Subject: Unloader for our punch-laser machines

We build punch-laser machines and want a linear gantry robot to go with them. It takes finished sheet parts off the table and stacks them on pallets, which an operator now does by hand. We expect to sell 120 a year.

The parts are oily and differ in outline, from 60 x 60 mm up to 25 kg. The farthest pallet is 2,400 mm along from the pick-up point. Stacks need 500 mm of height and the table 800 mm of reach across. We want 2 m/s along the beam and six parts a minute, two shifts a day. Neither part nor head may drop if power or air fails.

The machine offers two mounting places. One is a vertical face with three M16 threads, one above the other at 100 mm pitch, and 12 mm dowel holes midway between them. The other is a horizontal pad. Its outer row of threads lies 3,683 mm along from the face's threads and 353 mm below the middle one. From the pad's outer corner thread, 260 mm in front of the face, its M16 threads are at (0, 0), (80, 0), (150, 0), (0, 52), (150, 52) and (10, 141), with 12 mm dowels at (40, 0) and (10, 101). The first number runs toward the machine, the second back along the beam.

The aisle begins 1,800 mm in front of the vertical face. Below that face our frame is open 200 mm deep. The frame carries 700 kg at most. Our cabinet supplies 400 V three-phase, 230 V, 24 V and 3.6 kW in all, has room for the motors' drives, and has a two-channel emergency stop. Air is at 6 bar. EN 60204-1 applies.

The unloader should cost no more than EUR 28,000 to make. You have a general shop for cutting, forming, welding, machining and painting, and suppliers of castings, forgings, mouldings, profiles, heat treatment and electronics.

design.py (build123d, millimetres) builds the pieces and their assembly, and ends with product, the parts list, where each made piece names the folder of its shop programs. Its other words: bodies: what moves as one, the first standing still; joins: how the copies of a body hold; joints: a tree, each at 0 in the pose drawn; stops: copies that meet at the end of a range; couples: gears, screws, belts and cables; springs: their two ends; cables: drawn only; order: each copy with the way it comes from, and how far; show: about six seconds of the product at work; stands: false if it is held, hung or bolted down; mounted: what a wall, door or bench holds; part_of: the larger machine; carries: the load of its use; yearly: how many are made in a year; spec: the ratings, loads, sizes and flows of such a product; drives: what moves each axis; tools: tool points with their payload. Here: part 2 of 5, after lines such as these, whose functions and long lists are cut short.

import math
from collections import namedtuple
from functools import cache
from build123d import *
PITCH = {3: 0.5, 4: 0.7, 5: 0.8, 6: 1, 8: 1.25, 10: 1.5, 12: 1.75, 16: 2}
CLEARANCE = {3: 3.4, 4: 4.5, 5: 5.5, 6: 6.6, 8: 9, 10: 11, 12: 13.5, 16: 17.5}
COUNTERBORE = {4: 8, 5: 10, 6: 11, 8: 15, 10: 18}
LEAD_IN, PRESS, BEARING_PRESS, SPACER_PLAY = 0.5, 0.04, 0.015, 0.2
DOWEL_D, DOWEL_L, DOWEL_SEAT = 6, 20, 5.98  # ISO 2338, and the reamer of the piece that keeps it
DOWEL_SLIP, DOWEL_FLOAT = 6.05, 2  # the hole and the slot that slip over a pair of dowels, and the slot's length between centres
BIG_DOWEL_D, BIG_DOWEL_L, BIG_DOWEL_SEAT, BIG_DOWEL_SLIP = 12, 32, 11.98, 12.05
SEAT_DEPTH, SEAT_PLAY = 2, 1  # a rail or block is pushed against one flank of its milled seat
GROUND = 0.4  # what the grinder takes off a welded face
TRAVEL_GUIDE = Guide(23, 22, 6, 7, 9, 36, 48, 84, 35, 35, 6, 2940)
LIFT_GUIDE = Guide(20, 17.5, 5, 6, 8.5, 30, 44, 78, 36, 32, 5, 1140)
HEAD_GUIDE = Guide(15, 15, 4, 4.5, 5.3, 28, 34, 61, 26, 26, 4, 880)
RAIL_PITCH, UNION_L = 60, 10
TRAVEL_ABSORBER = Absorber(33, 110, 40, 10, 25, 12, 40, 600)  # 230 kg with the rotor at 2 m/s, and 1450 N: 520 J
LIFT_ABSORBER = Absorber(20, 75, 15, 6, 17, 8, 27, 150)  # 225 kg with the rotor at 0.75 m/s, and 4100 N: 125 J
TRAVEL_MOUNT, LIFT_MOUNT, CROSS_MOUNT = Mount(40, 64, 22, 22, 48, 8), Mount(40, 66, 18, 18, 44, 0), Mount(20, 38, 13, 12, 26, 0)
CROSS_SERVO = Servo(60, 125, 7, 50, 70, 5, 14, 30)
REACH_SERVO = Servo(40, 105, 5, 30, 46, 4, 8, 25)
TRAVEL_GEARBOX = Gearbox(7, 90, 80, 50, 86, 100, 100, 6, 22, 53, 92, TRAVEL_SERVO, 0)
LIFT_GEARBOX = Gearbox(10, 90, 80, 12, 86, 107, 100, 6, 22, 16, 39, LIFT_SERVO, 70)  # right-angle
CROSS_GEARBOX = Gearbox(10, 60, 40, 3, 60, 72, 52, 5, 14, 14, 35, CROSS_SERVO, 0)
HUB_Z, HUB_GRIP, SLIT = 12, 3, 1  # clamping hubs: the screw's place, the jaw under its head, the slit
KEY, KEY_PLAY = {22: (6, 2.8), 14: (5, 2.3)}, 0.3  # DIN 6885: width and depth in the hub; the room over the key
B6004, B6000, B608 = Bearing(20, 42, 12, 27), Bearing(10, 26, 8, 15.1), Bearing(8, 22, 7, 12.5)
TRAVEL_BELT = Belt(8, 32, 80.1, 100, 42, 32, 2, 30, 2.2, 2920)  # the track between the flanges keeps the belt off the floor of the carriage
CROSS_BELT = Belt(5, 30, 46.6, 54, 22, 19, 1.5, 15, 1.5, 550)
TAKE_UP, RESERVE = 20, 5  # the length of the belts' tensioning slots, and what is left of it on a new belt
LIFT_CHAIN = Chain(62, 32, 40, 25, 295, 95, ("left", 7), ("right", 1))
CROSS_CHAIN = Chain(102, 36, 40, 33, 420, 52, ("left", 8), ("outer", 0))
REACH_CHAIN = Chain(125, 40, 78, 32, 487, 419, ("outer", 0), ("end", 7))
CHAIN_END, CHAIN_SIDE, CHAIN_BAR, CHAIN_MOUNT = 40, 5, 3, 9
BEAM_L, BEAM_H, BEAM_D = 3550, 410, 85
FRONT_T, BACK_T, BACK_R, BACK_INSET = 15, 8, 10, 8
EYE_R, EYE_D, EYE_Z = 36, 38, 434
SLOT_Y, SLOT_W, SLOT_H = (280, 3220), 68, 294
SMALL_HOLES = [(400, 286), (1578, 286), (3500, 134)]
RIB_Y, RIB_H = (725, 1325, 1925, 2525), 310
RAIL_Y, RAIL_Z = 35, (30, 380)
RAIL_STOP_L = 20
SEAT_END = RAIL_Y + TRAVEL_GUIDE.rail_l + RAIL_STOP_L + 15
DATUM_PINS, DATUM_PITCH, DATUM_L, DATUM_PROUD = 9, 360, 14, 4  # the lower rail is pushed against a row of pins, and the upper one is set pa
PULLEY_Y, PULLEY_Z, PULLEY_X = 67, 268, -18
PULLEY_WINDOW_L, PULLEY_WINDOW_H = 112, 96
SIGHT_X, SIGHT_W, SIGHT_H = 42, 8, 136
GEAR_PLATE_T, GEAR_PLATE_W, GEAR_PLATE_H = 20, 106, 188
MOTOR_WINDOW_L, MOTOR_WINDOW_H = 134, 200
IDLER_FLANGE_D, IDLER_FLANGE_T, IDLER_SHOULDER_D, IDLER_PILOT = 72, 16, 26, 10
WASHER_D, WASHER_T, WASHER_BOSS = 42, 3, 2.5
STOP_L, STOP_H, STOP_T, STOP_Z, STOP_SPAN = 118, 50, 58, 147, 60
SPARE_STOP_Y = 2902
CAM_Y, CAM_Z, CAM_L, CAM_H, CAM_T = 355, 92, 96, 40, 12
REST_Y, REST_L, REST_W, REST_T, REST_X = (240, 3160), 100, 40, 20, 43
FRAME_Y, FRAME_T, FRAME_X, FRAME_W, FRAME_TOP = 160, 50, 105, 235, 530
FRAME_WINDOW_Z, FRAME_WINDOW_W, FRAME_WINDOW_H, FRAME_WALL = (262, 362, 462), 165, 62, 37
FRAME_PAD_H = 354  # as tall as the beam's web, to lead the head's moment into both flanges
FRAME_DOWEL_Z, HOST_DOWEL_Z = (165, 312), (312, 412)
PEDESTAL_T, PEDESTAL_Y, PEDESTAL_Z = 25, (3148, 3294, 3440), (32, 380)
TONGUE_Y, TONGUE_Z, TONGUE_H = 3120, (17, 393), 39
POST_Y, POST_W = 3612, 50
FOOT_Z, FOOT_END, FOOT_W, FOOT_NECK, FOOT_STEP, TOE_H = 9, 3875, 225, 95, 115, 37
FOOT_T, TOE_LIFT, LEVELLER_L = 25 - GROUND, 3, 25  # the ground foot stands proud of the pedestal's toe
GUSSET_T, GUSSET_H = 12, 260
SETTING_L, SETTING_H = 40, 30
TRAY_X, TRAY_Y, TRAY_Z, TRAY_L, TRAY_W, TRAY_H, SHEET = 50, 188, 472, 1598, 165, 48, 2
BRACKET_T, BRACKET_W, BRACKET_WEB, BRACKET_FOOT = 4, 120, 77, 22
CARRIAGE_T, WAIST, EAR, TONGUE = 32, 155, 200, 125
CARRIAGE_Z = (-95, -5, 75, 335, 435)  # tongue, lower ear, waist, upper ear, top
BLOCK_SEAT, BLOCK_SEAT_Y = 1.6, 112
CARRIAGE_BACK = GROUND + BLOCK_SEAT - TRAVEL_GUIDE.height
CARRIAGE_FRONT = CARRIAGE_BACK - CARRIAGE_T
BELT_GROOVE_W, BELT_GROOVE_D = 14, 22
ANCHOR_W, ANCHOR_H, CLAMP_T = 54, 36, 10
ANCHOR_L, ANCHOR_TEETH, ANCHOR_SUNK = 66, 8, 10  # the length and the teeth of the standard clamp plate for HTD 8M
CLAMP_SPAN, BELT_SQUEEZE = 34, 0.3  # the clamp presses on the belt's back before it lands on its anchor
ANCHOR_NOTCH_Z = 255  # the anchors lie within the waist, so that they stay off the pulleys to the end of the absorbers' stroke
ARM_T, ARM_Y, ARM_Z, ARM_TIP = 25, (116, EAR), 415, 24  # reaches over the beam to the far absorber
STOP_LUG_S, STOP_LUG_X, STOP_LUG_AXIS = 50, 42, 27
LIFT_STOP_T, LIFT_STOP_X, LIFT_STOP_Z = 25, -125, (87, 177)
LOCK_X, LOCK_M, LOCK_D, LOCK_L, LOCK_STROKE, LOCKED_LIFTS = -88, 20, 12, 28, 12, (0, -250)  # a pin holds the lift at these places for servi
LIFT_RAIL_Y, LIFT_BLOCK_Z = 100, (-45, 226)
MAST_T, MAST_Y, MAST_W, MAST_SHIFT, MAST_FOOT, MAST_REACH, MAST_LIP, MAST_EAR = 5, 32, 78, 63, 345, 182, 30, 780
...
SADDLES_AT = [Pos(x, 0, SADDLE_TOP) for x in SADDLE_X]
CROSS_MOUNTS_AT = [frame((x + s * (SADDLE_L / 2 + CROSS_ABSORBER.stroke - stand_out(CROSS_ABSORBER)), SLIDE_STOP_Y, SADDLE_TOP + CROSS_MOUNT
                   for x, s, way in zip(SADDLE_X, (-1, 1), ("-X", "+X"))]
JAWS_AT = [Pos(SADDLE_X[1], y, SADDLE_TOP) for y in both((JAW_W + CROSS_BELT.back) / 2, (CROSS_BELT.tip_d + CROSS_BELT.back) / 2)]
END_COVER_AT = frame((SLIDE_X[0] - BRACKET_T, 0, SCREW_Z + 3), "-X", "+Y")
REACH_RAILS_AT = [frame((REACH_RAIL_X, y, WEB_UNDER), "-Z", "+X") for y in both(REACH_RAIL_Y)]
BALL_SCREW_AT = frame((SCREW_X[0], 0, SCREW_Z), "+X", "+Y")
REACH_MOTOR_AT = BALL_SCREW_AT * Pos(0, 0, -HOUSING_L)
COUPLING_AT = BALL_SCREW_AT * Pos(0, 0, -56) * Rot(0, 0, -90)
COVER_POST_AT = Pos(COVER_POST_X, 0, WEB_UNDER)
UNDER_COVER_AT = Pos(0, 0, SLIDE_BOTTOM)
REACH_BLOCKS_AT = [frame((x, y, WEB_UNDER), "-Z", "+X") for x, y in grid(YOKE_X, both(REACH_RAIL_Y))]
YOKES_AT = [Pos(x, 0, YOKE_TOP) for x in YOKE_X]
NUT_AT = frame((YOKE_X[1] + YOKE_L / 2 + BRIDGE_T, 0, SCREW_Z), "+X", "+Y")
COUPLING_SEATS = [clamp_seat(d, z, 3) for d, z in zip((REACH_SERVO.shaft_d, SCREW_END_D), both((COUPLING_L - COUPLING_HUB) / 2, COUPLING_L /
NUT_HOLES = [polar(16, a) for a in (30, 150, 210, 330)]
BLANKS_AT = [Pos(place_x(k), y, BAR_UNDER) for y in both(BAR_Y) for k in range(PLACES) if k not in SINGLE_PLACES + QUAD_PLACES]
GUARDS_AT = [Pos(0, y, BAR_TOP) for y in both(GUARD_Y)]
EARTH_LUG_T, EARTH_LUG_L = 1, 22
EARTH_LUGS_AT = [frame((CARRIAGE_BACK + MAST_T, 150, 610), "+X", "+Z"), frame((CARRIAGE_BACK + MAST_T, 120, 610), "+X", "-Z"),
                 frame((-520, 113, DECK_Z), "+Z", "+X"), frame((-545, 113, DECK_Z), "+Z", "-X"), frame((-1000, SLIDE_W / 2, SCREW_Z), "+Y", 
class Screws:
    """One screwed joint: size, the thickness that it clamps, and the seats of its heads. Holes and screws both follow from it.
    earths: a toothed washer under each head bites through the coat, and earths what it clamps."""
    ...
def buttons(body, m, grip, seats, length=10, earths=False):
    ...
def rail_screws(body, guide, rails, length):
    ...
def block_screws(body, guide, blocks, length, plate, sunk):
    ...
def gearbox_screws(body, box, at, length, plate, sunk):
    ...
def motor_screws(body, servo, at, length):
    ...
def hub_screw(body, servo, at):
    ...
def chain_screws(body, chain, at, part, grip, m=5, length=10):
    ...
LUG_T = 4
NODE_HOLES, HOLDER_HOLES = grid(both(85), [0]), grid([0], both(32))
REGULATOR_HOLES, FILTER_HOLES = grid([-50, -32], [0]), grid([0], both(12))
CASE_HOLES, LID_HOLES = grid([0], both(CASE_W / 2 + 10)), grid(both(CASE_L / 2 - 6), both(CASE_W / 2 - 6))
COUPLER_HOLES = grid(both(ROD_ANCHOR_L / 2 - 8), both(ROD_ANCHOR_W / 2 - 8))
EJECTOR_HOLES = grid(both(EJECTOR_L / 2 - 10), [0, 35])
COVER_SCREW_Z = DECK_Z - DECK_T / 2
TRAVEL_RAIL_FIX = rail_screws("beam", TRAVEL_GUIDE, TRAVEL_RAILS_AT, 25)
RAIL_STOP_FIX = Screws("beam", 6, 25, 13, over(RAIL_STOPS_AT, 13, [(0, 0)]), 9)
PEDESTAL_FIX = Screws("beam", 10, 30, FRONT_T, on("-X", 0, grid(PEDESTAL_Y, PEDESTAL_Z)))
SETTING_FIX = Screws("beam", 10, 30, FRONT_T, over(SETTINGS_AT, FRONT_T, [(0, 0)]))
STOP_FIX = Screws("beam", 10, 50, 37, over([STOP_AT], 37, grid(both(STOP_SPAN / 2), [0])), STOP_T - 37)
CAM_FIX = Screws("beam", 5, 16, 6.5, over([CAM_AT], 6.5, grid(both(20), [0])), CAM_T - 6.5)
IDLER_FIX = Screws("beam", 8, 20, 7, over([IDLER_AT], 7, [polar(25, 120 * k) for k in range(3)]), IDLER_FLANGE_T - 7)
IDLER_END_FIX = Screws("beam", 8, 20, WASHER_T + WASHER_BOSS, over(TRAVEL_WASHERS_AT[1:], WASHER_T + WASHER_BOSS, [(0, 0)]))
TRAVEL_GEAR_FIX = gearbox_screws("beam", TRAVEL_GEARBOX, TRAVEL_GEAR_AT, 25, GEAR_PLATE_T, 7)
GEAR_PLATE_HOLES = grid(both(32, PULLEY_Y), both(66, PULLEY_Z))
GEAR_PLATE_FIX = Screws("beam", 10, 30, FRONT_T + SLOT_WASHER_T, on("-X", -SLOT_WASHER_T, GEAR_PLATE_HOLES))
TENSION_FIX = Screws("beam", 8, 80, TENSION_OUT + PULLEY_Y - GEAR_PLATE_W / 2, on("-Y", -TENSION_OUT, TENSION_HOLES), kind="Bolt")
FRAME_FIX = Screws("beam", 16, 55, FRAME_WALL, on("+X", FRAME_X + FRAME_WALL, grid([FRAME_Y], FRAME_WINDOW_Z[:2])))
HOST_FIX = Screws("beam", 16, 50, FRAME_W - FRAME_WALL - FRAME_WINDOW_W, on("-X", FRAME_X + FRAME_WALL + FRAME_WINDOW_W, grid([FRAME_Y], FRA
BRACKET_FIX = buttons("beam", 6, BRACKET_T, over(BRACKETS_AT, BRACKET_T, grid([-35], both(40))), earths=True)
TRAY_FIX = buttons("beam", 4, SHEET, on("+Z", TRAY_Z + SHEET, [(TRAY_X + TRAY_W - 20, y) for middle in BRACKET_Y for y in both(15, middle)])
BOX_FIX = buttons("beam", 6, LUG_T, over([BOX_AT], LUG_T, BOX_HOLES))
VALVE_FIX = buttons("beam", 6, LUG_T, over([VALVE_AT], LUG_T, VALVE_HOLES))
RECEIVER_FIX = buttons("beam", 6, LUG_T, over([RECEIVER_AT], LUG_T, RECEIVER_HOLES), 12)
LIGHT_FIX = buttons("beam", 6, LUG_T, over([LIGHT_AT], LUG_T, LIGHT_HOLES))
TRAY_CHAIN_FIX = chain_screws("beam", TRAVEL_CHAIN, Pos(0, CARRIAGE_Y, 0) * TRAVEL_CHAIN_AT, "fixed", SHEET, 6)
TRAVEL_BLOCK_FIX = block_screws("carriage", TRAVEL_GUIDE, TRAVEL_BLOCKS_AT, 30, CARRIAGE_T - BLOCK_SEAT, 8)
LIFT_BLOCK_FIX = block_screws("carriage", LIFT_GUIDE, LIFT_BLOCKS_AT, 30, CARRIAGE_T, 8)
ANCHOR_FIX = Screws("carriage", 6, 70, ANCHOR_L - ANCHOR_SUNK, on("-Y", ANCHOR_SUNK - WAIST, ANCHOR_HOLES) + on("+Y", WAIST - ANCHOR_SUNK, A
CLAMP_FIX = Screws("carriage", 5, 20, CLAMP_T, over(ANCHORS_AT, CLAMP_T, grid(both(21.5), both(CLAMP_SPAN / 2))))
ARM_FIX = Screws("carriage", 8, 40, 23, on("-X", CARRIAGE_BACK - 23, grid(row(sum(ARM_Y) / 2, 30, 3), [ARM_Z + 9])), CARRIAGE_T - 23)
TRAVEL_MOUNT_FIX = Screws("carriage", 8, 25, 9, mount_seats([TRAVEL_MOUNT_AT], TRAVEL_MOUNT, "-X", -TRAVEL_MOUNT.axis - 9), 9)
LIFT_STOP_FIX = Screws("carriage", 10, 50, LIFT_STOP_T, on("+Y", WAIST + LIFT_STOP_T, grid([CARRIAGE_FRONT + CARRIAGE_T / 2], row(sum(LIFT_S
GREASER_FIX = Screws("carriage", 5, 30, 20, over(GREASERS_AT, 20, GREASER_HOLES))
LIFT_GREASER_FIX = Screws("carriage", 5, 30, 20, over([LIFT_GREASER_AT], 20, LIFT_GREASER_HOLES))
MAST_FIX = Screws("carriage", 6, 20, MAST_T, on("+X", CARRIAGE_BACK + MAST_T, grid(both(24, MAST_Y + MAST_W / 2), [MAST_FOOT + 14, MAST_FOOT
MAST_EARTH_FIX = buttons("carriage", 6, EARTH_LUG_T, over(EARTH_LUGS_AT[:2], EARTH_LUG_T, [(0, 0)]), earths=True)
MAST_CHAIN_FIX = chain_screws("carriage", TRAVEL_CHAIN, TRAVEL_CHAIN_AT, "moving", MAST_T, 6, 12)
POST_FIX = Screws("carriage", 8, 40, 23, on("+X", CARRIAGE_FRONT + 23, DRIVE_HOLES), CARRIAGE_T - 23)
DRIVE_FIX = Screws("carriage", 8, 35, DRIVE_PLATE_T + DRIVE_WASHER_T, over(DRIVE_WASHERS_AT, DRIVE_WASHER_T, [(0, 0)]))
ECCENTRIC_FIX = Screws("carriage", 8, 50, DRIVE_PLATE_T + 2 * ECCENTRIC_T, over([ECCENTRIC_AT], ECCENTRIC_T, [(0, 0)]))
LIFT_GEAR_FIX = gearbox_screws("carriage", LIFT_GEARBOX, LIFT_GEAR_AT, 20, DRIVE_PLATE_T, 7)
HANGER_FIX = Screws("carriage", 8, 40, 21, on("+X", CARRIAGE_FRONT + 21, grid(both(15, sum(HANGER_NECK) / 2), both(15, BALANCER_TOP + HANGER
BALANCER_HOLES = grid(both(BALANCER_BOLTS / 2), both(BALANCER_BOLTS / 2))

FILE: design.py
BALANCER_FIX = Screws("carriage", 8, 50, 36, over([BALANCER_AT], 36, BALANCER_HOLES), HANGER_H - 36)
STAY_T = 4
STAY_FIX = buttons("carriage", 5, STAY_T, over([CHAIN_STAY_AT * Rot(-90, 0, 0)], STAY_T, grid([DRIVE_PLATE_T / 2], [-52, -67])))
STAY_CHAIN_FIX = chain_screws("carriage", LIFT_CHAIN, LIFT_CHAIN_AT, "fixed", STAY_T)

LIFT_RAIL_FIX = rail_screws("lift", LIFT_GUIDE, LIFT_RAILS_AT, 20)
REBATE_HOLE_Y, REBATE_HOLE_Z = REBATE_Y - 7, row(RAIL_STRIP_Z, RAIL_PITCH, len(rail_holes(LIFT_GUIDE)))
RACK_FIX = Screws("lift", 5, 25, 14.5, on("-X", REBATE_X - 14.5, grid([REBATE_HOLE_Y], REBATE_HOLE_Z[5:15])), RACK_S - 14.5)
CROSS_PLATE_FIX = Screws("lift", 5, 25, CROSS_PLATE_T, on("-X", REBATE_X - CROSS_PLATE_T, grid(both(REBATE_HOLE_Y), REBATE_HOLE_Z[:4])))
LIFT_MOUNT_FIX = Screws("lift", 10, 50, LIFT_MOUNT.axis + LIFT_MOUNT.over, mount_seats(LIFT_MOUNTS_AT, LIFT_MOUNT, "+X", LIFT_MOUNT.over))
SIDE_HOLES = grid([STRIP_BACK - RAIL_STRIP_T / 2], row(RAIL_STRIP_Z, SIDE_SCREW_PITCH, 9))
SIDE_FIX = Screws("lift", 8, 25, 6.5, on("-Y", -SIDE_Y - 6.5, SIDE_HOLES) + on("+Y", SIDE_Y + 6.5, SIDE_HOLES), SIDE_T - 6.5)
DECK_FIX = Screws("lift", 8, 30, DECK_T, on("-Z", DECK_UNDER, grid([-1090, -950, -810, -710, -540, -420, -315, -195, -70, 95], both(SIDE_Y + SIDE_T / 2))))
STRIP_FOOT_FIX = Screws("lift", 8, 30, DECK_T, on("-Z", DECK_UNDER, [(STRIP_BACK - RAIL_STRIP_T / 2, s * y) for s in (-1, 1) for y in (REBATE_Y + 12, SIDE_Y - 12)]))
PLATE_FOOT_FIX = Screws("lift", 8, 30, DECK_T, on("-Z", DECK_UNDER, grid([REBATE_X - CROSS_PLATE_T / 2], row(0, 45, 3))))
DECK_DOWELS = on("+Z", DECK_Z, grid([-490, 40], [-SIDE_Y - SIDE_T / 2]))  # the near side plate alone locates the deck; the far one follows by its screws
ROD_ANCHOR_FIX = Screws("lift", 6, 45, COUPLER_T + ROD_ANCHOR_H, under([COUPLER_AT], 0, COUPLER_HOLES))
CROSS_RAIL_FIX = rail_screws("lift", HEAD_GUIDE, CROSS_RAILS_AT, 16)
CROSS_GEAR_FIX = gearbox_screws("lift", CROSS_GEARBOX, CROSS_GEAR_AT, 16, DECK_T, 5.5)
CROSS_MOTOR_FIX = motor_screws("lift", CROSS_SERVO, CROSS_MOTOR_AT, 16)
CROSS_HUB_FIX = hub_screw("cross rotor", CROSS_SERVO, CROSS_MOTOR_AT)
JACK_BLOCK_FIX = Screws("lift", 5, 25, JACK_S, over([JACK_AT], JACK_S, grid([0], both(13))))
JACK_FIX = Screws("lift", 6, JACK_L, RESERVE, [JACK_AT * frame((-JACK_S / 2 - RESERVE, 0, JACK_S / 2), "-X")], kind="Bolt")
SLIDE_STOP_FIX = Screws("lift", 5, 50, 40, under(SLIDE_STOPS_AT, -40, grid([-SLIDE_STOP_L / 2], both(14))), SLIDE_STOP_H - 40)
NOSE_HOLES = [(-983, COVER_SCREW_Z), (-690, -304)]
NOSE_FIX = buttons("lift", 5, SHEET, on("-Y", -DECK_W / 2 - SHEET, NOSE_HOLES) + on("+Y", DECK_W / 2 + SHEET, NOSE_HOLES), earths=True)
COVER_HOLES = grid([-640, -215, -23, 74], [COVER_SCREW_Z])
COVER_FIX = buttons("lift", 5, SHEET, on("-Y", -DECK_W / 2 - SHEET, COVER_HOLES) + on("+Y", DECK_W / 2 + SHEET, COVER_HOLES), earths=True)
COVER_TOP_HOLES = grid([-120], [-230]) + grid([-455], [-135])
COVER_TOP_FIX = buttons("lift", 5, SHEET, on("-Y", -DECK_W / 2 - SHEET, COVER_TOP_HOLES) + on("+Y", DECK_W / 2 + SHEET, COVER_TOP_HOLES))
HOOD_TAB_HOLES = [(-570, HOOD_TOP - 17)]
HOOD_TAB_FIX = buttons("lift", 5, SHEET, on("-Y", -DECK_W / 2 - SHEET, HOOD_TAB_HOLES) + on("+Y", DECK_W / 2 + SHEET, HOOD_TAB_HOLES))
CLINCH_AT = [seat * Pos(0, 0, -2 * SHEET) for seat in HOOD_TAB_FIX.seats]
HOOD_FIX = buttons("lift", 5, SHEET, over([HOOD_AT], SHEET, grid([-14], row(0, 115, 3))), earths=True)
DECK_EARTH_FIX = buttons("lift", 6, EARTH_LUG_T, over(EARTH_LUGS_AT[2:4], EARTH_LUG_T, [(0, 0)]), earths=True)
HOLDER_FIX = buttons("lift", 5, LUG_T, over(HOLDERS_AT, LUG_T, HOLDER_HOLES))
NODE_FIX = buttons("lift", 5, LUG_T, over([NODE_AT], LUG_T, NODE_HOLES))
EJECTOR_FIX = Screws("lift", 5, 20, DECK_T, under([EJECTOR_AT], -DECK_T, EJECTOR_HOLES))
CASE_FIX = buttons("lift", 5, LUG_T, over([CASE_AT], LUG_T, CASE_HOLES))
LID_FIX = Screws("lift", 4, 12, LID_T, over([CASE_AT], CASE_H + LID_T, LID_HOLES))
BOARD_T = 1.6
BOARD_FIX = Screws("lift", 3, 8, BOARD_T, over([BOARD_AT], BOARD_T, BOARD_HOLES))
REGULATOR_FIX = Screws("lift", 5, 20, 9.5, under([REGULATOR_AT], -9.5, REGULATOR_HOLES) + under([FILTER_AT], -9.5, FILTER_HOLES), SIDE_T - 9.5)
SIDE_CHAIN_FIX = Screws("lift", 5, 16, 9.5, [LIFT_CHAIN_AT * seat for seat in chain_seats(LIFT_CHAIN, "moving", 9.5)], SIDE_T - 9.5)
NOSE_CHAIN_FIX = chain_screws("lift", CROSS_CHAIN, CROSS_CHAIN_AT, "fixed", SHEET)
HOOD_CHAIN_FIX = chain_screws("lift", REACH_CHAIN, REACH_CHAIN_AT, "fixed", SHEET)

CROSS_BLOCK_FIX = block_screws("cross slide", HEAD_GUIDE, CROSS_BLOCKS_AT, 25, SADDLE_T, 0)
SADDLE_FIX = Screws("cross slide", 6, 20, SADDLE_T - SADDLE_SUNK, over(SADDLES_AT, -SADDLE_SUNK, grid(both(30), both(40))), SADDLE_SUNK)
JAW_FIX = Screws("cross slide", 5, 30, 18.5, over(JAWS_AT, 18.5, grid(both(12), [0])), JAW_H - 18.5)
CROSS_MOUNT_FIX = Screws("cross slide", 5, 25, 14.5, mount_seats(CROSS_MOUNTS_AT, CROSS_MOUNT, "-X", -CROSS_MOUNT.axis - 14.5), SADDLE_T - 14.5)
END_PLATE_FIX = Screws("cross slide", 4, 16, BRACKET_T, on("-X", SLIDE_X[0] - BRACKET_T, grid(both((SLIDE_W - SLIDE_WALL) / 2), both(13, SCREW_Z))))
END_COVER_FIX = buttons("cross slide", 5, SHEET, over([END_COVER_AT], SHEET, grid(both(44), [0])))
SLIDE_EARTH_FIX = buttons("cross slide", 6, EARTH_LUG_T, over(EARTH_LUGS_AT[4:], EARTH_LUG_T, [(0, 0)]), earths=True)
PLATE_CHAIN_FIX = chain_screws("cross slide", CROSS_CHAIN, CROSS_CHAIN_AT, "moving", BRACKET_T)
REACH_RAIL_FIX = rail_screws("cross slide", HEAD_GUIDE, REACH_RAILS_AT, 16)
HOUSING_FIX = Screws("cross slide", 5, 40, 33, on("-Z", WEB_UNDER - 33, grid([SCREW_X[0] - 12, SCREW_X[0] - 40, SCREW_X[1] + SUPPORT_L / 2], both(26))), WEB_UNDER - 33 - SLIDE_BOTTOM)
RETAINER_FIX = Screws("cross slide", 4, 12, RETAINER_T + RINGS_PROUD, over([BALL_SCREW_AT], RETAINER_T, bolt_square(32)))
REACH_MOTOR_FIX = motor_screws("cross slide", REACH_SERVO, REACH_MOTOR_AT, 12)
COUPLING_FIX = Screws("ball screw", 3, 10, HUB_GRIP, [COUPLING_AT * seat for seat in COUPLING_SEATS])
COVER_POST_FIX = Screws("cross slide", 4, 16, SLIDE_WALL, over([COVER_POST_AT], SLIDE_WALL, [(0, 0)]))
UNDER_COVER_HOLES = [(COVER_POST_X, 0), *grid([SCREW_X[0] - 26], both(26)), *grid([SCREW_X[1] + SUPPORT_L / 2], both(15))]
UNDER_COVER_FIX = buttons("cross slide", 4, UNDER_COVER_T, under([UNDER_COVER_AT], -UNDER_COVER_T, UNDER_COVER_HOLES), 8)

REACH_BLOCK_FIX = block_screws("bars", HEAD_GUIDE, REACH_BLOCKS_AT, 25, YOKE_H, 14)
YOKE_FIX = Screws("bars", 6, 45, YOKE_H, under(YOKES_AT, -YOKE_H, grid(both(18), both(BAR_Y - (MODULE_ROOM + BAR_WALL) / 2))))
YOKE_DOWELS = over(YOKES_AT, 0, grid([0], both(BAR_Y - (MODULE_ROOM + BAR_WALL) / 2)))
BRIDGE_FIX = Screws("bars", 5, 25, BRIDGE_T, on("+X", NUT_AT.position.X, grid(both(REACH_RAIL_Y), [YOKE_TOP - 8])))
NUT_FIX = Screws("bars", 4, 20, NUT_FLANGE, over([NUT_AT], NUT_FLANGE, NUT_HOLES))
BLANK_FIX = Screws("bars", 5, 60, BLANK_H, under(BLANKS_AT, -BLANK_H, grid(both(10), [-20])))
GUARD_FIX = buttons("bars", 5, SHEET, over(GUARDS_AT, SHEET, grid([GUARD_FLOOR - 12], both(9))))
UPRIGHT_FIX = Screws("bars", 5, 16, BRACKET_T, on("-X", BAR_X[0] - BRACKET_T, [*grid([-BAR_Y - 24, -BAR_Y + 2], [BAR_TOP - BAR_T / 2]), (-BAR_Y + (MODULE_ROOM + BAR_WALL) / 2, BAR_TOP - 36)]))
UPRIGHT_CHAIN_FIX = chain_screws("bars", REACH_CHAIN, REACH_CHAIN_AT, "moving", BRACKET_T)


# ---------------------------------------------------------------- features that many pieces share
def drill(seats, d, depth, start=0):
    """Holes that run down from the seats, in the part being built."""
    with Locations(*[seat * Pos(0, 0, -start) for seat in seats]):
        Cylinder(d / 2, depth, align=DOWN, mode=Mode.SUBTRACT)


def bore(seats, d, depth):
    """A fitting bore with its lead-in."""
    drill(seats, d, depth)
    with Locations(*seats):
        Cone(d / 2, d / 2 + LEAD_IN, LEAD_IN, align=DOWN, mode=Mode.SUBTRACT)


def blind_tap(seats, m, depth, start=0):
    """A thread of that depth, in a core hole three pitches deeper."""
    drill(seats, m, depth, start)
    drill(seats, m - PITCH[m], depth + 3 * PITCH[m], start)


def seen_from(at, seats):
    return [at.inverse() * seat for seat in seats]


def clearance_holes(at, *joints):
    """In the piece that stands at that place: the holes that these screws pass, with their counterbores."""
    for joint in joints:
        seats = seen_from(at, joint.seats)
        drill(seats, CLEARANCE[joint.m], joint.grip)
        if joint.sunk:
            drill(seats, COUNTERBORE[joint.m], joint.sunk, -joint.sunk)


def tapped_holes(at, *joints, through=None):
    """In the piece that stands at that place: the threads that take these screws, blind or through that thickness."""
    for joint in joints:
        seats = seen_from(at, joint.seats)
        if through:
            drill(seats, joint.m, through, joint.grip)
        else:
            blind_tap(seats, joint.m, joint.length - joint.grip + 2 * PITCH[joint.m], joint.grip)


def block(xs, ys, zs, mode=Mode.ADD):
    """A box between these limits, in the part being built."""
    with Locations((sum(xs) / 2, sum(ys) / 2, sum(zs) / 2)):
        Box(abs(xs[1] - xs[0]), abs(ys[1] - ys[0]), abs(zs[1] - zs[0]), mode=mode)


def disc(d, z0, z1, mode=Mode.ADD):
    with Locations((0, 0, z0)):
        Cylinder(d / 2, z1 - z0, align=UP, mode=mode)


def outline(*corners):
    """A face through corners (u, v) or (u, v, radius)."""
    with BuildSketch() as sketch:
        Polygon(*[corner[:2] for corner in corners], align=None)
        for u, v, r in [corner for corner in corners if len(corner) > 2]:
            fillet(sketch.vertices().sort_by_distance((u, v, 0))[0], r)
    return sketch.sketch


def mirrored(*half):
    """The corners of an outline that is symmetric about u = 0."""
    return [*half, *[(-corner[0], *corner[1:]) for corner in reversed(half)]]


def folded(t, r, *middle_line):
    """The section of sheet of thickness t, bent with inside radius r."""
    with BuildSketch() as sketch:
        with BuildLine():
            FilletPolyline(*middle_line, radius=r + t / 2)
        trace(line_width=t)
    return sketch.sketch


def turned(*profile):
    """Revolves corners (diameter, z) about z, in the part being built."""
    revolve(Plane.XZ * outline(*[(d / 2, z) for d, z in profile]), Axis.Z)


def keyway(d, z0, z1):
    width, depth = KEY[d]
    with BuildSketch(Plane.XY.offset(z0)) as way:
        RectangleRounded(d / 2 + depth, width, LEAD_IN, align=(Align.MIN, Align.CENTER))
    extrude(way.sketch, z1 - z0, mode=Mode.SUBTRACT)


# ---------------------------------------------------------------- made pieces: beam
def make_front_plate():
    with BuildPart() as plate:
        with BuildSketch(Plane.YZ):
            Rectangle(BEAM_L, BEAM_H, align=Align.MIN)
            with Locations(*grid([EYE_R, BEAM_L - EYE_R], [EYE_Z])):
                Circle(EYE_R)
                Rectangle(2 * EYE_R, EYE_Z - BEAM_H, align=(Align.CENTER, Align.MAX))
                Circle(EYE_D / 2, mode=Mode.SUBTRACT)
            with Locations(*grid(SLOT_Y, [BEAM_H / 2])):
                RectangleRounded(SLOT_W, SLOT_H, 8, mode=Mode.SUBTRACT)
            with Locations((TAKE_UP / 2 - RESERVE, 0)):  # gearbox and its plate slide by the belt's take-up
                with Locations((PULLEY_Y, PULLEY_Z)):
                    RectangleRounded(PULLEY_WINDOW_L, PULLEY_WINDOW_H, 8, mode=Mode.SUBTRACT)
                with Locations(*GEAR_PLATE_HOLES):
                    SlotCenterToCenter(TAKE_UP, CLEARANCE[GEAR_PLATE_FIX.m], mode=Mode.SUBTRACT)
        extrude(amount=FRONT_T)
        with BuildSketch(Plane.YZ):  # both rails' seats are ground in one holding, once the beam is welded, stress-relieved and straightened
            with Locations(*grid([0], RAIL_Z)):
                Rectangle(2 * SEAT_END, TRAVEL_GUIDE.rail_w + 2 * SEAT_PLAY)
        extrude(amount=GROUND, mode=Mode.SUBTRACT)
        drill(DATUM_SEATS, DOWEL_SEAT, DATUM_L + 1)
        clearance_holes(Pos(), PEDESTAL_FIX)
        tapped_holes(Pos(), TRAVEL_RAIL_FIX, RAIL_STOP_FIX, STOP_FIX, CAM_FIX, IDLER_FIX, through=FRONT_T)
        drill(on("-X", 0, grid(both(STOP_SPAN / 2, SPARE_STOP_Y), [STOP_Z])), STOP_FIX.m, FRONT_T)  # spare threads, spaced as the stop block's
        drill(on("-X", 0, SMALL_HOLES), CLEARANCE[8], FRONT_T)
        drill([IDLER_AT], B6004.bore, FRONT_T)
    return plate.part

def make_beam_back():
    low, high, web = BACK_INSET + BACK_T / 2, BEAM_H - BACK_INSET - BACK_T / 2, BEAM_D - FRONT_T - BACK_T / 2
    with BuildPart() as back:  # a bent channel closes the box
        extrude(Plane.XZ.offset(-BACK_T) * folded(BACK_T, BACK_R, (0, low), (web, low), (web, high), (0, high)), BACK_T - BEAM_L)
        with BuildSketch(Plane.YZ.offset(web)):
            with Locations((0, PULLEY_Z)):
                RectangleRounded(2 * MOTOR_WINDOW_L, MOTOR_WINDOW_H, 5)
        extrude(amount=BACK_T, both=True, mode=Mode.SUBTRACT)
        tapped_holes(BACK_AT, BRACKET_FIX, BOX_FIX, VALVE_FIX, RECEIVER_FIX, LIGHT_FIX, through=BACK_T)
        drill(seen_from(BACK_AT, [BOX_AT]), 50, BACK_T)  # two cables run inside the beam
        drill(seen_from(BACK_AT, [LIGHT_GROMMET_AT]), WALL_GROMMET_D, BACK_T)
    return back.part


def make_beam_rib():
    with BuildPart() as rib:
        with BuildSketch(Plane.XZ):
            Rectangle(BEAM_D - FRONT_T - BACK_T, RIB_H, align=(Align.MIN, Align.CENTER))
        extrude(amount=BACK_T / 2, both=True)
    return rib.part


def make_end_cap():
    with BuildPart() as cap:
        with BuildSketch(Plane.XZ):
            Rectangle(BEAM_D - FRONT_T, BEAM_H, align=Align.MIN)
            with Locations((SIGHT_X - FRONT_T, PULLEY_Z)):  # a gauge reaches the gearbox here, to set the belt's take-up
                SlotOverall(SIGHT_H, SIGHT_W, rotation=90, mode=Mode.SUBTRACT)
        extrude(amount=-BACK_T)
        clearance_holes(BACK_AT, TENSION_FIX)
    return cap.part


def make_rest_pad():
    with BuildPart() as pad:
        with BuildSketch():
            RectangleRounded(REST_W, REST_L, 5)
        extrude(amount=-REST_T)
    return pad.part


def make_frame_pad():
    with BuildPart() as pad:  # faced after welding, parallel to the rails' seats
        with BuildSketch(Plane.YZ):
            RectangleRounded(FRAME_T - 6, FRAME_PAD_H, 5)
        extrude(amount=FRAME_X - BEAM_D)
        tapped_holes(FRAME_PAD_AT, FRAME_FIX, through=FRAME_X - BEAM_D)
        drill(seen_from(FRAME_PAD_AT, FRAME_DOWELS), BIG_DOWEL_SEAT, FRAME_X - BEAM_D)
    return pad.part


def make_end_frame():
    clocking_z, locating_z = FRAME_DOWEL_Z
    depth = BIG_DOWEL_L / 2 + 2
    with BuildPart() as end_frame:
        with BuildSketch(Plane.XZ):
            with BuildLine():
                Polyline((0, 110), (0, FRAME_TOP - 22), (29, FRAME_TOP), (FRAME_W, FRAME_TOP), (FRAME_W, 197))
                RadiusArc((FRAME_W, 197), (0, 110), -380)
            make_face()
            with Locations(*grid([FRAME_WALL + FRAME_WINDOW_W / 2], FRAME_WINDOW_Z)):
                RectangleRounded(FRAME_WINDOW_W, FRAME_WINDOW_H, 18, mode=Mode.SUBTRACT)
        extrude(amount=FRAME_T / 2, both=True)
        clearance_holes(FRAME_AT, FRAME_FIX, HOST_FIX)
        drill(on("-X", 0, [(0, locating_z)]) + on("+X", FRAME_W, grid([0], HOST_DOWEL_Z)), BIG_DOWEL_D, depth)  # ISO 2338 dowels carry it on pad and host
        with BuildSketch(Plane.YZ), Locations((0, clocking_z)):  # points at the round dowel hole, so that the dowels' distance is free
            SlotCenterToCenter(DOWEL_FLOAT, BIG_DOWEL_SLIP, rotation=90)
        extrude(amount=depth, mode=Mode.SUBTRACT)
    return end_frame.part


def make_pedestal():
    tip, post, end, (low, high) = TONGUE_Y - BEAM_L, POST_Y - BEAM_L, FOOT_END - BEAM_L, TONGUE_Z
    with BuildPart() as pedestal:  # two tongues reach into the beam
        shape = outline(
            (tip, low, 5), (10, low), (18, FOOT_Z + TOE_LIFT), (end, FOOT_Z + TOE_LIFT), (end, FOOT_Z + TOE_H), (post + POST_W, FOOT_Z + TOE_H, 12), (post + POST_W, high, 5),
            (tip, high, 5), (tip, high - TONGUE_H, 5), (post, high - TONGUE_H, 12), (post, low + TONGUE_H, 12), (tip, low + TONGUE_H, 5))
        extrude(Plane.YZ * shape, PEDESTAL_T)
        tapped_holes(PEDESTAL_AT, PEDESTAL_FIX, SETTING_FIX, through=PEDESTAL_T)
    return pedestal.part


def make_foot_plate():
    length = FOOT_END - POST_Y
    with BuildPart() as foot:  # its underside is ground after welding, square to the pedestal
        shape = outline((0, 0), (FOOT_NECK, 0, 5), (FOOT_NECK, length - FOOT_STEP, 15), (FOOT_W, length - FOOT_STEP, 5), (FOOT_W, length, 5), (0, length))
        extrude(shape, FOOT_T)
        drill(on("+Z", FOOT_T, grid([40, 120, 190], [length - 32]) + grid([40, 190], [length - 84]) + [(50, 90)]), CLEARANCE[16], FOOT_T)  # M16 into the host
        drill(on("+Z", FOOT_T, [(80, length - 32), (50, 130)]), BIG_DOWEL_D, FOOT_T)  # ISO 2338 dowels, 12 H7
        drill(LEVELLERS, 10, LEVELLER_L)  # three set screws level the beam, before the foot is shimmed and bolted down
    return foot.part


def make_gusset():
    with BuildPart() as gusset:
        extrude(Plane.XZ * outline((0, 12), (12, 0), (FOOT_NECK - 12, 0), (FOOT_NECK - 12, 20), (20, GUSSET_H), (0, GUSSET_H)), GUSSET_T / 2, both=True)
    return gusset.part


def make_setting_block():
    with BuildPart() as setting:  # keeps the beam's place on the pedestal while its screws are loose
        with BuildSketch():
            RectangleRounded(SETTING_L, SETTING_H, 3)
        extrude(amount=FRONT_T)
        clearance_holes(SETTINGS_AT[0], SETTING_FIX)
    return setting.part


def make_rail_stop():
    with BuildPart() as stop:
        with BuildSketch():
            RectangleRounded(RAIL_STOP_L, TRAVEL_GUIDE.rail_w, 2)
        extrude(amount=TRAVEL_GUIDE.rail_h)
        clearance_holes(RAIL_STOPS_AT[0], RAIL_STOP_FIX)
    return stop.part


def make_stop_block():
    with BuildPart() as stop:
        with BuildSketch():
            RectangleRounded(STOP_L, STOP_H, 6)
        extrude(amount=STOP_T)
        clearance_holes(STOP_AT, STOP_FIX)
    return stop.part


def make_stop_lug():
    with BuildPart() as lug:  # carries the far absorber on top of the beam
        block((-STOP_LUG_AXIS, STOP_LUG_S - STOP_LUG_AXIS), both(STOP_LUG_S / 2), (-STOP_LUG_S, 0))
        drill([Pos()], TRAVEL_ABSORBER.m, STOP_LUG_S)  # M33 x 1.5
    return lug.part


def make_reference_cam():
    with BuildPart() as cam:
        extrude(outline(*mirrored((CAM_L / 2, CAM_H / 2, 3), (CAM_L / 2, -CAM_H / 2, 30))), CAM_T)
        clearance_holes(CAM_AT, CAM_FIX)
    return cam.part


def make_gearbox_plate():
    with BuildPart() as plate:
        with BuildSketch(Plane.YZ):
            RectangleRounded(GEAR_PLATE_W, GEAR_PLATE_H, 4)
        extrude(amount=GEAR_PLATE_T)
        bore(on("+X", GEAR_PLATE_T, [(0, 0)]), TRAVEL_GEARBOX.spigot, GEAR_PLATE_T)
        clearance_holes(GEAR_PLATE_AT, TRAVEL_GEAR_FIX)
        tapped_holes(GEAR_PLATE_AT, GEAR_PLATE_FIX, through=GEAR_PLATE_T)
        blind_tap(seen_from(GEAR_PLATE_AT, TENSION_FIX.seats), TENSION_FIX.m, TENSION_FIX.length - TENSION_FIX.grip + RESERVE + 1, TENSION_FIX.grip)
    return plate.part


def make_idler_pin():
    pilot, seat, c = B6004.bore - 0.04, B6004.bore, LEAD_IN
    shoulder, end = IDLER_BEARING_Z[0], IDLER_BEARING_Z[1] + B6004.width - c
    with BuildPart() as pin:
        turned((0, -IDLER_PILOT), (pilot - 2 * c, -IDLER_PILOT), (pilot, c - IDLER_PILOT), (pilot, 0), (IDLER_FLANGE_D, 0),
               (IDLER_FLANGE_D, IDLER_FLANGE_T - c), (IDLER_FLANGE_D - 2 * c, IDLER_FLANGE_T), (IDLER_SHOULDER_D, IDLER_FLANGE_T),
               (IDLER_SHOULDER_D, shoulder), (seat, shoulder), (seat, end - c), (seat - 2 * c, end), (0, end))
        clearance_holes(IDLER_AT, IDLER_FIX)
        tapped_holes(IDLER_AT, IDLER_END_FIX)
    return pin.part


def spacer(bearing, length):
    with BuildPart() as ring:  # between two inner rings
        turned((bearing.bore + SPACER_PLAY, 0), (bearing.ring - 1, 0), (bearing.ring - 1, length), (bearing.bore + SPACER_PLAY, length))
    return ring.part


def make_idler_spacer():
    return spacer(B6004, IDLER_BEARING_Z[1] - IDLER_BEARING_Z[0] - B6004.width)


def make_end_washer():
    top, hole = WASHER_BOSS + WASHER_T, CLEARANCE[8]
    with BuildPart() as washer:
        turned((hole, 0), (IDLER_SHOULDER_D, 0), (IDLER_SHOULDER_D, WASHER_BOSS), (WASHER_D, WASHER_BOSS), (WASHER_D, top - LEAD_IN), (WASHER_D - 2 * LEAD_IN, top), (hole, top))
    return washer.part


def make_tray_bracket():
    t, top = BRACKET_T, TRAY_Z - BEAM_H + BACK_INSET
    with BuildPart() as bracket:
        shape = folded(t, t, (BRACKET_FOOT - BRACKET_WEB, t / 2), (0, t / 2), (0, top - t / 2), (TRAY_X + TRAY_W - BRACKET_WEB, top - t / 2))
        extrude(Plane.XZ * shape, BRACKET_W / 2, both=True)
        clearance_holes(BRACKETS_AT[1], BRACKET_FIX)
        tapped_holes(BRACKETS_AT[1], TRAY_FIX, through=t)
    return bracket.part


def make_chain_tray():
    t = SHEET
    with BuildPart() as tray:
        extrude(Plane.XZ * folded(t, t, (t / 2, TRAY_H), (t / 2, t / 2), (TRAY_W - t / 2, t / 2), (TRAY_W - t / 2, TRAY_H)), TRAY_L / 2, both=True)
        clearance_holes(TRAYS_AT[0], TRAY_FIX, TRAY_CHAIN_FIX)
        clearance_holes(TRAYS_AT[1], TRAY_FIX)
    return tray.part


# ---------------------------------------------------------------- made pieces: carriage
def make_carriage_plate():
    (foot, lower, waist, upper, top), notch, mount = CARRIAGE_Z, WAIST - ANCHOR_L, TRAVEL_MOUNT_AT.position
    with BuildPart() as plate:
        shape = outline(*mirrored((TONGUE, foot, 8), (TONGUE, lower, 12), (EAR, lower, 6), (EAR, waist, 6), (WAIST, waist, 12), (WAIST, ANCHOR_NOTCH_Z, 3),
                                  (notch, ANCHOR_NOTCH_Z, 12), (notch, upper, 12), (EAR, upper, 6), (EAR, top, 6)))
        extrude(Plane.YZ * shape, CARRIAGE_T)
        with BuildSketch(Plane.YZ.offset(CARRIAGE_T)):  # the travel blocks' seats: the plate rests on the lower two by its shoulders
            with Locations(*grid(both(BLOCK_SEAT_Y + EAR / 2), [RAIL_Z[0] - SEAT_PLAY / 2, RAIL_Z[1]])):
                RectangleRounded(EAR, TRAVEL_GUIDE.width + SEAT_PLAY, 7)
        extrude(amount=-BLOCK_SEAT, mode=Mode.SUBTRACT)
        for z in both((TRAVEL_BELT.tip_d + TRAVEL_BELT.back) / 2, PULLEY_Z):  # the belt's ends and its lower strand lie behind
            block((CARRIAGE_T - BELT_GROOVE_D, CARRIAGE_T), both(EAR), both(BELT_GROOVE_W / 2, z), Mode.SUBTRACT)
        for end, width, below in ((TRAVEL_MOUNT.length, TRAVEL_MOUNT.width + 2, TRAVEL_MOUNT.axis), (TRAVEL_ABSORBER.length, TRAVEL_ABSORBER.m + 3, TRAVEL_ABSORBER.m / 2 + 1.5)):
            with BuildSketch(Plane.YZ.offset(mount.X - below - CARRIAGE_FRONT)):  # pockets for the near absorber and its mount, which bears on the end of its own
                with Locations((mount.Y + end, mount.Z)):
                    RectangleRounded(EAR, width, TRAVEL_MOUNT.corner - 1, align=(Align.MAX, Align.CENTER))
            extrude(amount=CARRIAGE_T, mode=Mode.SUBTRACT)
        clearance_holes(CARRIAGE_AT, TRAVEL_BLOCK_FIX, LIFT_BLOCK_FIX, POST_FIX, HANGER_FIX, ARM_FIX, TRAVEL_MOUNT_FIX)
        tapped_holes(CARRIAGE_AT, ANCHOR_FIX, GREASER_FIX, LIFT_GREASER_FIX, MAST_FIX, LIFT_STOP_FIX)
        blind_tap(on("-X", 0, [(FELT_AT.position.Y, 0)]), FELT_M, 15)
        drill(seen_from(CARRIAGE_AT, POST_DOWELS[:2]), DOWEL_D, DOWEL_L / 2 + 2)
        drill(seen_from(CARRIAGE_AT, [TRAVEL_SWITCH_AT]), 12, CARRIAGE_T)  # M12 x 1
    return plate.part


def make_buffer_arm():
    (near, far), tip = ARM_Y, STOP_LUG_X + TRAVEL_ABSORBER.cap_d / 2 + 2.5 - CARRIAGE_BACK
    with BuildPart() as arm:
        extrude(outline((0, near), (ARM_TIP, near, 8), (tip, far - ARM_TIP - 8, 8), (tip, far), (0, far)), ARM_T)
        tapped_holes(ARM_AT, ARM_FIX)
    return arm.part


def mount_body(mount, absorber):
    """The block that an absorber is screwed through, on a fine thread."""
    with BuildSketch(Plane.YZ.offset(-mount.axis)) as base:
        Rectangle(mount.width, mount.length, align=(Align.CENTER, Align.MAX))
        if mount.corner:
            fillet(base.vertices(), mount.corner)
    extrude(base.sketch, mount.axis + mount.over)
    drill([Pos()], absorber.m, mount.length)


def make_travel_mount():
    with BuildPart() as mount:
        mount_body(TRAVEL_MOUNT, TRAVEL_ABSORBER)
        tapped_holes(TRAVEL_MOUNT_AT, TRAVEL_MOUNT_FIX)
    return mount.part


def make_lift_stop():
    with BuildPart() as stop:  # stands between the lift's two absorbers, and carries its lock pin
        with BuildSketch(Plane.XZ):
            with Locations((LIFT_STOP_X, LIFT_STOP_Z[0])):
                RectangleRounded(CARRIAGE_BACK - LIFT_STOP_X, LIFT_STOP_Z[1] - LIFT_STOP_Z[0], 5, align=Align.MIN)
        extrude(amount=-LIFT_STOP_T)
        clearance_holes(LIFT_STOP_AT, LIFT_STOP_FIX)
        drill(seen_from(LIFT_STOP_AT, [LOCK_AT]), LOCK_M, LIFT_STOP_T)  # M20 x 1.5
    return stop.part


def make_belt_anchor():
    with BuildPart() as anchor:
        with BuildSketch():
            Rectangle(ANCHOR_W, ANCHOR_L)
        extrude(amount=-ANCHOR_H)
        with BuildSketch():  # takes the teeth of the HTD 8M belt
            with Locations(*grid([0], row(0, TRAVEL_BELT.pitch, ANCHOR_TEETH))):
                RectangleRounded(TRAVEL_BELT.width + 6, 5, 2.2)
        extrude(amount=-3.5, mode=Mode.SUBTRACT)
        for at in ANCHORS_AT:
            clearance_holes(at, ANCHOR_FIX)
        tapped_holes(ANCHORS_AT[0], CLAMP_FIX)
    return anchor.part


def make_belt_clamp():
    with BuildPart() as clamp:
        with BuildSketch():
            Rectangle(ANCHOR_W, ANCHOR_L)
        extrude(amount=CLAMP_T)
        block(both(TRAVEL_BELT.width / 2 + 1), both(ANCHOR_L), (0, TRAVEL_BELT.back - BELT_SQUEEZE), Mode.SUBTRACT)
        clearance_holes(ANCHORS_AT[0], CLAMP_FIX)
    return clamp.part


def make_chain_mast():
    t, top = MAST_T, MAST_TOP
    reach, knee, far = MAST_REACH - CARRIAGE_BACK, CARRIAGE_Z[-1] - MAST_FOOT, MAST_SHIFT + MAST_W
    with BuildPart() as mast:
        extrude(Plane.XZ * folded(t, t, (t / 2, 0), (t / 2, top - t / 2), (reach, top - t / 2)), -far)
        shape = outline((0, 0, 5), (MAST_W, 0, 5), (MAST_W, knee), (far, knee + 120), (far, top), (MAST_SHIFT + 2 * t, top), (MAST_SHIFT + 2 * t, top - 3 * t), (0, top - 3 * t))
        extrude(Plane.YZ * shape, reach, mode=Mode.INTERSECT)
        extrude(Plane.YZ * outline((0, knee), (MAST_SHIFT + t, knee), (MAST_SHIFT + t, MAST_EAR - MAST_FOOT, 5), (0, MAST_EAR - MAST_FOOT, 5)), t)
        lip = folded(t, t, (MAST_SHIFT + t / 2, top - MAST_LIP), (MAST_SHIFT + t / 2, top - t / 2), (far, top - t / 2))
        extrude(Plane.YZ.offset(reach) * lip, 85 - reach)
        clearance_holes(MAST_AT, MAST_FIX, MAST_CHAIN_FIX)
        tapped_holes(MAST_AT, MAST_EARTH_FIX, through=t)
    return mast.part


def make_drive_post():
    length, at = CARRIAGE_FRONT - DRIVE_X, DRIVE_POSTS_AT[1]
    with BuildPart() as post:  # dowelled to the carriage; the lower one carries the drive plate's pivot, the upper one its eccentric
        with BuildSketch():
            Rectangle(DRIVE_POST_W, DRIVE_POST_H)
        extrude(amount=length)
        tapped_holes(at, POST_FIX, DRIVE_FIX, ECCENTRIC_FIX)
        bore(on("+Z", length, [(DRIVE_SPAN / 2, 0)]), ECCENTRIC_PILOT, ECCENTRIC_T + 1)
        drill(on("-Z", 0, [(0, 0)]) + on("+Z", length, [(0, 0)]), DOWEL_SEAT, DOWEL_L / 2 + 2)
    return post.part


def make_drive_plate():
    lower, slotted, _, eccentric = [(y - PINION_Y, z) for y, z in DRIVE_HOLES]
    with BuildPart() as plate:  # swings on its dowel to set the backlash, and is unscrewed from the front
        with BuildSketch(Plane.YZ):
            with Locations((0, DRIVE_PLATE_Z[0])):
                Rectangle(DRIVE_PLATE_W, DRIVE_PLATE_Z[1] - DRIVE_PLATE_Z[0], align=(Align.CENTER, Align.MIN))
            with Locations(lower, (lower[0] + DRIVE_SPAN, lower[1])):
                Circle(CLEARANCE[8] / 2, mode=Mode.SUBTRACT)
            with Locations(slotted):
                SlotCenterToCenter(2 * THROW, CLEARANCE[8], mode=Mode.SUBTRACT)
            with Locations(eccentric):
                SlotCenterToCenter(3 * THROW, ECCENTRIC_D, rotation=90, mode=Mode.SUBTRACT)
        extrude(amount=-DRIVE_PLATE_T)
        bore(on("-X", -DRIVE_PLATE_T, [(0, 0)]), LIFT_GEARBOX.spigot, DRIVE_PLATE_T)
        drill(seen_from(DRIVE_PLATE_AT, POST_DOWELS[2:]), DOWEL_D, DRIVE_PLATE_T, -DRIVE_PLATE_T)
        clearance_holes(DRIVE_PLATE_AT, LIFT_GEAR_FIX)
        tapped_holes(DRIVE_PLATE_AT, STAY_FIX)
    return plate.part


def make_drive_eccentric():
    with BuildPart() as eccentric:  # a spanner turns it, its screw clamps it, and its pilot takes the teeth's thrust to the post
        with BuildSketch():
            RegularPolygon(ECCENTRIC_KEY / 2, 6, major_radius=False)
        extrude(amount=ECCENTRIC_T)
        with Locations((THROW, 0, 0)):
            Cylinder(ECCENTRIC_D / 2 - 0.03, DRIVE_PLATE_T - LEAD_IN, align=DOWN)
        disc(ECCENTRIC_PILOT - 0.04, -DRIVE_PLATE_T - ECCENTRIC_T, 0)
        clearance_holes(ECCENTRIC_AT, ECCENTRIC_FIX)
    return eccentric.part


def involute_gap(teeth):
    """One tooth space of a pinion, about +x; pressure angle 20 degrees."""
    pitch_r, pressure = MODULE * teeth / 2, math.radians(20)
    base_r, root_r, tip_r = pitch_r * math.cos(pressure), pitch_r - 1.25 * MODULE, pitch_r + 1.2 * MODULE
    involute = lambda a: math.tan(a) - a
    half = lambda r: math.degrees((math.pi * MODULE + 2 * BACKLASH) / (4 * pitch_r) - involute(pressure) + involute(math.acos(base_r / r)))
    flank = [polar(r, half(r)) for r in row((base_r + tip_r) / 2, (tip_r - base_r) / 5.01, 6)]
    root = polar(root_r, half(base_r))
    with BuildSketch() as gap:
        with BuildLine():
            Spline(*flank)
            Polyline((root_r, 0), root, flank[0])
            Line(flank[-1], (flank[-1][0], 0))
            mirror(about=Plane.XZ)
        make_face()
    return gap.sketch


def pinion_section(teeth):
    """One tooth points along -y."""
    gap = involute_gap(teeth)
    with BuildSketch() as section:
        Circle(MODULE * (teeth + 2) / 2)
        with PolarLocations(0, teeth, start_angle=-90 + 180 / teeth):
            add(gap, mode=Mode.SUBTRACT)
    return section.sketch


def make_pinion():
    with BuildPart() as pinion:
        extrude(pinion_section(PINION_TEETH), PINION_W)
        bore(on("-Z", 0, [(0, 0)]), LIFT_GEARBOX.shaft_d, PINION_W)
        keyway(LIFT_GEARBOX.shaft_d, 0, PINION_W)
    return pinion.part


def make_balancer_hanger():
    s, (near, far), root = BALANCER_S / 2 + 2, [y - BALANCER_Y for y in HANGER_NECK], CARRIAGE_FRONT - BALANCER_X
    with BuildPart() as hanger:
        extrude(outline((-s, -s, 5), (s + 5, -s, 5), (s + 5, near, 11), (root, near), (root, far), (s, far), (-s, s, 5)), HANGER_H)
        clearance_holes(BALANCER_AT, BALANCER_FIX)
        tapped_holes(BALANCER_AT, HANGER_FIX)
    return hanger.part


def make_chain_stay():
    with BuildPart() as stay:  # flush with the drive plate, 4 clear of the rail strip
        with BuildSketch(Plane.XZ):
            with Locations((DRIVE_PLATE_T, 40)):
                RectangleRounded(LIFT_CHAIN.height, LIFT_BEND[2] - LIFT_CHAIN.fixed + CHAIN_END - 40, 4, align=(Align.MAX, Align.MIN))
        extrude(amount=-STAY_T)
        clearance_holes(CHAIN_STAY_AT, STAY_FIX, STAY_CHAIN_FIX)
    return stay.part


# ---------------------------------------------------------------- made pieces: lift
def make_rail_strip():
    half, floor, front, rail = RAIL_STRIP_Z - DECK_Z, REBATE_X - RAIL_SEAT_X, SEAT_DEPTH - RAIL_STRIP_T, LIFT_GUIDE.rail_w / 2
    rail_seats, feet = on("+X", 0, grid([0], [z - RAIL_STRIP_Z for z in REBATE_HOLE_Z])), seen_from(RAIL_STRIPS_AT[1], STRIP_FOOT_FIX.seats[2:])
    with BuildPart() as strip:  # a leg of the lift's frame; both ends are alike, so that it fits either side
        block((front, SEAT_DEPTH), both(RAIL_STRIP_W / 2), both(half))
        block((0, SEAT_DEPTH), (-rail - SEAT_PLAY, rail), both(half), Mode.SUBTRACT)  # the rail's seat
        block((front, floor), (-RAIL_STRIP_W, REBATE_Y - LIFT_RAIL_Y), both(half), Mode.SUBTRACT)  # the rebate for rack and cross plate
        drill(rail_seats, LIFT_GUIDE.rail_m - PITCH[LIFT_GUIDE.rail_m], RAIL_STRIP_T)
        drill(rail_seats, LIFT_GUIDE.rail_m, 14)
        drill([Pos(0, REBATE_HOLE_Y - LIFT_RAIL_Y, 0) * seat for seat in rail_seats], RACK_FIX.m, RAIL_STRIP_T, -SEAT_DEPTH)
        tapped_holes(RAIL_STRIPS_AT[1], SIDE_FIX)
        for way, end in (("-Z", -half), ("+Z", half)):
            blind_tap(on(way, end, [(seat.position.X, seat.position.Y) for seat in feet]), STRIP_FOOT_FIX.m, 21)
    return strip.part


def make_cross_plate():
    with BuildPart() as plate:  # ties both rail strips and the deck against racking, and closes the housing's rear
        with BuildSketch(Plane.YZ):
            Rectangle(2 * REBATE_Y - SEAT_PLAY, CROSS_PLATE_TOP - DECK_Z, align=(Align.CENTER, Align.MIN))
        extrude(amount=-CROSS_PLATE_T)
        clearance_holes(CROSS_PLATE_AT, CROSS_PLATE_FIX)
        tapped_holes(CROSS_PLATE_AT, PLATE_FOOT_FIX)
    return plate.part


def make_lift_mount():
    with BuildPart() as mount:
        mount_body(LIFT_MOUNT, LIFT_ABSORBER)
        clearance_holes(LIFT_MOUNTS_AT[0], LIFT_MOUNT_FIX)
    return mount.part

def make_rack():
    pitch, slope = math.pi * MODULE, math.tan(math.radians(20))
    start = -RACK_BELOW * pitch
    gap = outline(*mirrored((pitch / 4 + MODULE * slope, -MODULE), (pitch / 4 - 1.25 * MODULE * slope, 1.25 * MODULE)))
    with BuildPart() as rack:  # its origin lies on the pitch line, in a tooth space
        with BuildSketch(Plane((0, 0, 0), x_dir=(0, 0, 1), z_dir=(-1, 0, 0))):
            with Locations((start, -MODULE)):
                Rectangle(RACK_TEETH * pitch, RACK_S, align=Align.MIN)
            with Locations(*[(start + k * pitch, 0) for k in range(RACK_TEETH + 1)]):
                add(gap, mode=Mode.SUBTRACT)
        extrude(amount=RACK_S)
        clearance_holes(RACK_AT, RACK_FIX)
    return rack.part


def side_outline():
    """What both side plates share: the upright, the long brace, the sill that carries the deck to its nose, and the rear brace."""
    sill, (knee_x, knee_z), front = DECK_Z + SILL_H, REAR_BRACE_TOP, SIDE_REAR - UPRIGHT_W
    apex = BRACE_Z + (front - BRACE_X - BRACE_W) / math.tan(math.radians(BRACE_LEAN))
    with BuildSketch() as sketch:
        add(outline((SILL_NOSE, DECK_Z), (REAR_BRACE_END, DECK_Z), (REAR_BRACE_END, sill), (knee_x, knee_z), (SIDE_REAR, knee_z + 30, 20), (SIDE_REAR, SIDE_TOP, 24), (brace_x(SIDE_TOP), SIDE_TOP, 22),
                    (brace_x(HAUNCH_Z), HAUNCH_Z, 20), (HOOD_X, sill), (SILL_KNEE, sill), (SILL_NOSE, DECK_Z + SILL_NOSE_H)))
        add(outline((brace_x(sill) + BRACE_W, sill, 12), (front, sill, 12), (front, apex, 9)), mode=Mode.SUBTRACT)
        add(outline((knee_x + 3, sill, 8), (REAR_BRACE_END - REAR_BRACE_W, sill, 8), (knee_x + 3, knee_z - 105, 8)), mode=Mode.SUBTRACT)
    return sketch.sketch


def side_holes(at):
    clearance_holes(at, SIDE_FIX)
    tapped_holes(at, DECK_FIX)
    tapped_holes(at, COVER_TOP_FIX, NOSE_FIX, through=SIDE_T)
    drill(on("+Y", 0, BRACE_HOLES), CLEARANCE[6], SIDE_T)


def make_near_side_plate():
    with BuildPart() as plate:
        extrude(Plane.XZ * side_outline(), SIDE_T)
        with BuildSketch(Plane.XZ):
            with Locations((SIDE_REAR - 18, SIDE_TOP - 68)):
                SlotOverall(46, 11, rotation=90)
        extrude(amount=SIDE_T, mode=Mode.SUBTRACT)
        side_holes(NEAR_SIDE_AT)
        drill(seen_from(NEAR_SIDE_AT, DECK_DOWELS), DOWEL_SEAT, DOWEL_L / 2 + 2, -DOWEL_L / 2 - 2)
    return plate.part


def make_far_side_plate():
    lug_x, lug_z = LIFT_BEND[0] - LIFT_CHAIN.radius + LIFT_CHAIN.height + 4, LIFT_BEND[2] - LIFT_CHAIN.moving
    with BuildPart() as plate:
        with BuildSketch(Plane.XZ):
            add(side_outline())
            add(outline((lug_x - 80, lug_z - 4), (lug_x, lug_z - 4, 5), (lug_x, lug_z + CHAIN_END, 5), (lug_x - 80, lug_z + CHAIN_END)))  # for the lift chain
            with Locations(LIFT_EYE):
                Circle(EYE_R + 4)
                Circle(EYE_D / 2, mode=Mode.SUBTRACT)
        extrude(amount=SIDE_T)
        side_holes(FAR_SIDE_AT)
        clearance_holes(FAR_SIDE_AT, REGULATOR_FIX, SIDE_CHAIN_FIX)
        tapped_holes(FAR_SIDE_AT, LIFT_MOUNT_FIX, through=SIDE_T)
        drill(on("+Y", 0, [(LOCK_X, LOCK_AT.position.Z - lift) for lift in LOCKED_LIFTS]), LOCK_D + 1, SIDE_T)
    return plate.part


def make_deck():
    locating, clocking = seen_from(DECK_AT, DECK_DOWELS)
    with BuildPart() as deck:
        with BuildSketch():
            with Locations((DECK_X[0], 0)):
                Rectangle(DECK_X[1] - DECK_X[0], DECK_W, align=(Align.MIN, Align.CENTER))
            with Locations((CROSS_IDLER_X + RESERVE - TAKE_UP / 2, 0)):  # the idler slides forward to take the belt, and is jacked rearward to tension it
                SlotCenterToCenter(TAKE_UP, B6000.bore + 0.5, mode=Mode.SUBTRACT)
            with Locations((BALANCER_X, BALANCER_Y)):  # for the balancer's nose
                Circle(NOSE_HOLE_D / 2, mode=Mode.SUBTRACT)
            with Locations((JAW_WINDOW_X, CROSS_BELT.tip_d / 2)):  # the belt's jaws are unscrewed and lifted out here
                RectangleRounded(JAW_WINDOW_L, JAW_WINDOW_W, 5, mode=Mode.SUBTRACT)
            with Locations(clocking.position):  # points at the round dowel hole, so that the dowels' distance is free
                SlotCenterToCenter(DOWEL_FLOAT, DOWEL_SLIP, mode=Mode.SUBTRACT)
        extrude(amount=-DECK_T)
        bore([Pos(CROSS_PULLEY_X, 0, 0)], CROSS_GEARBOX.spigot, DECK_T)
        clearance_holes(DECK_AT, DECK_FIX, STRIP_FOOT_FIX, PLATE_FOOT_FIX, EJECTOR_FIX, CROSS_GEAR_FIX)
        tapped_holes(DECK_AT, CROSS_RAIL_FIX, SLIDE_STOP_FIX, ROD_ANCHOR_FIX, JACK_BLOCK_FIX, HOOD_FIX, HOLDER_FIX, NODE_FIX, CASE_FIX, DECK_EARTH_FIX, through=DECK_T)
        tapped_holes(DECK_AT, NOSE_FIX, COVER_FIX)
        bore([locating], DOWEL_SLIP, DECK_T)
        drill(seen_from(DECK_AT, [CROSS_SWITCH_AT]), 12, DECK_T)  # M12 x 1
    return deck.part
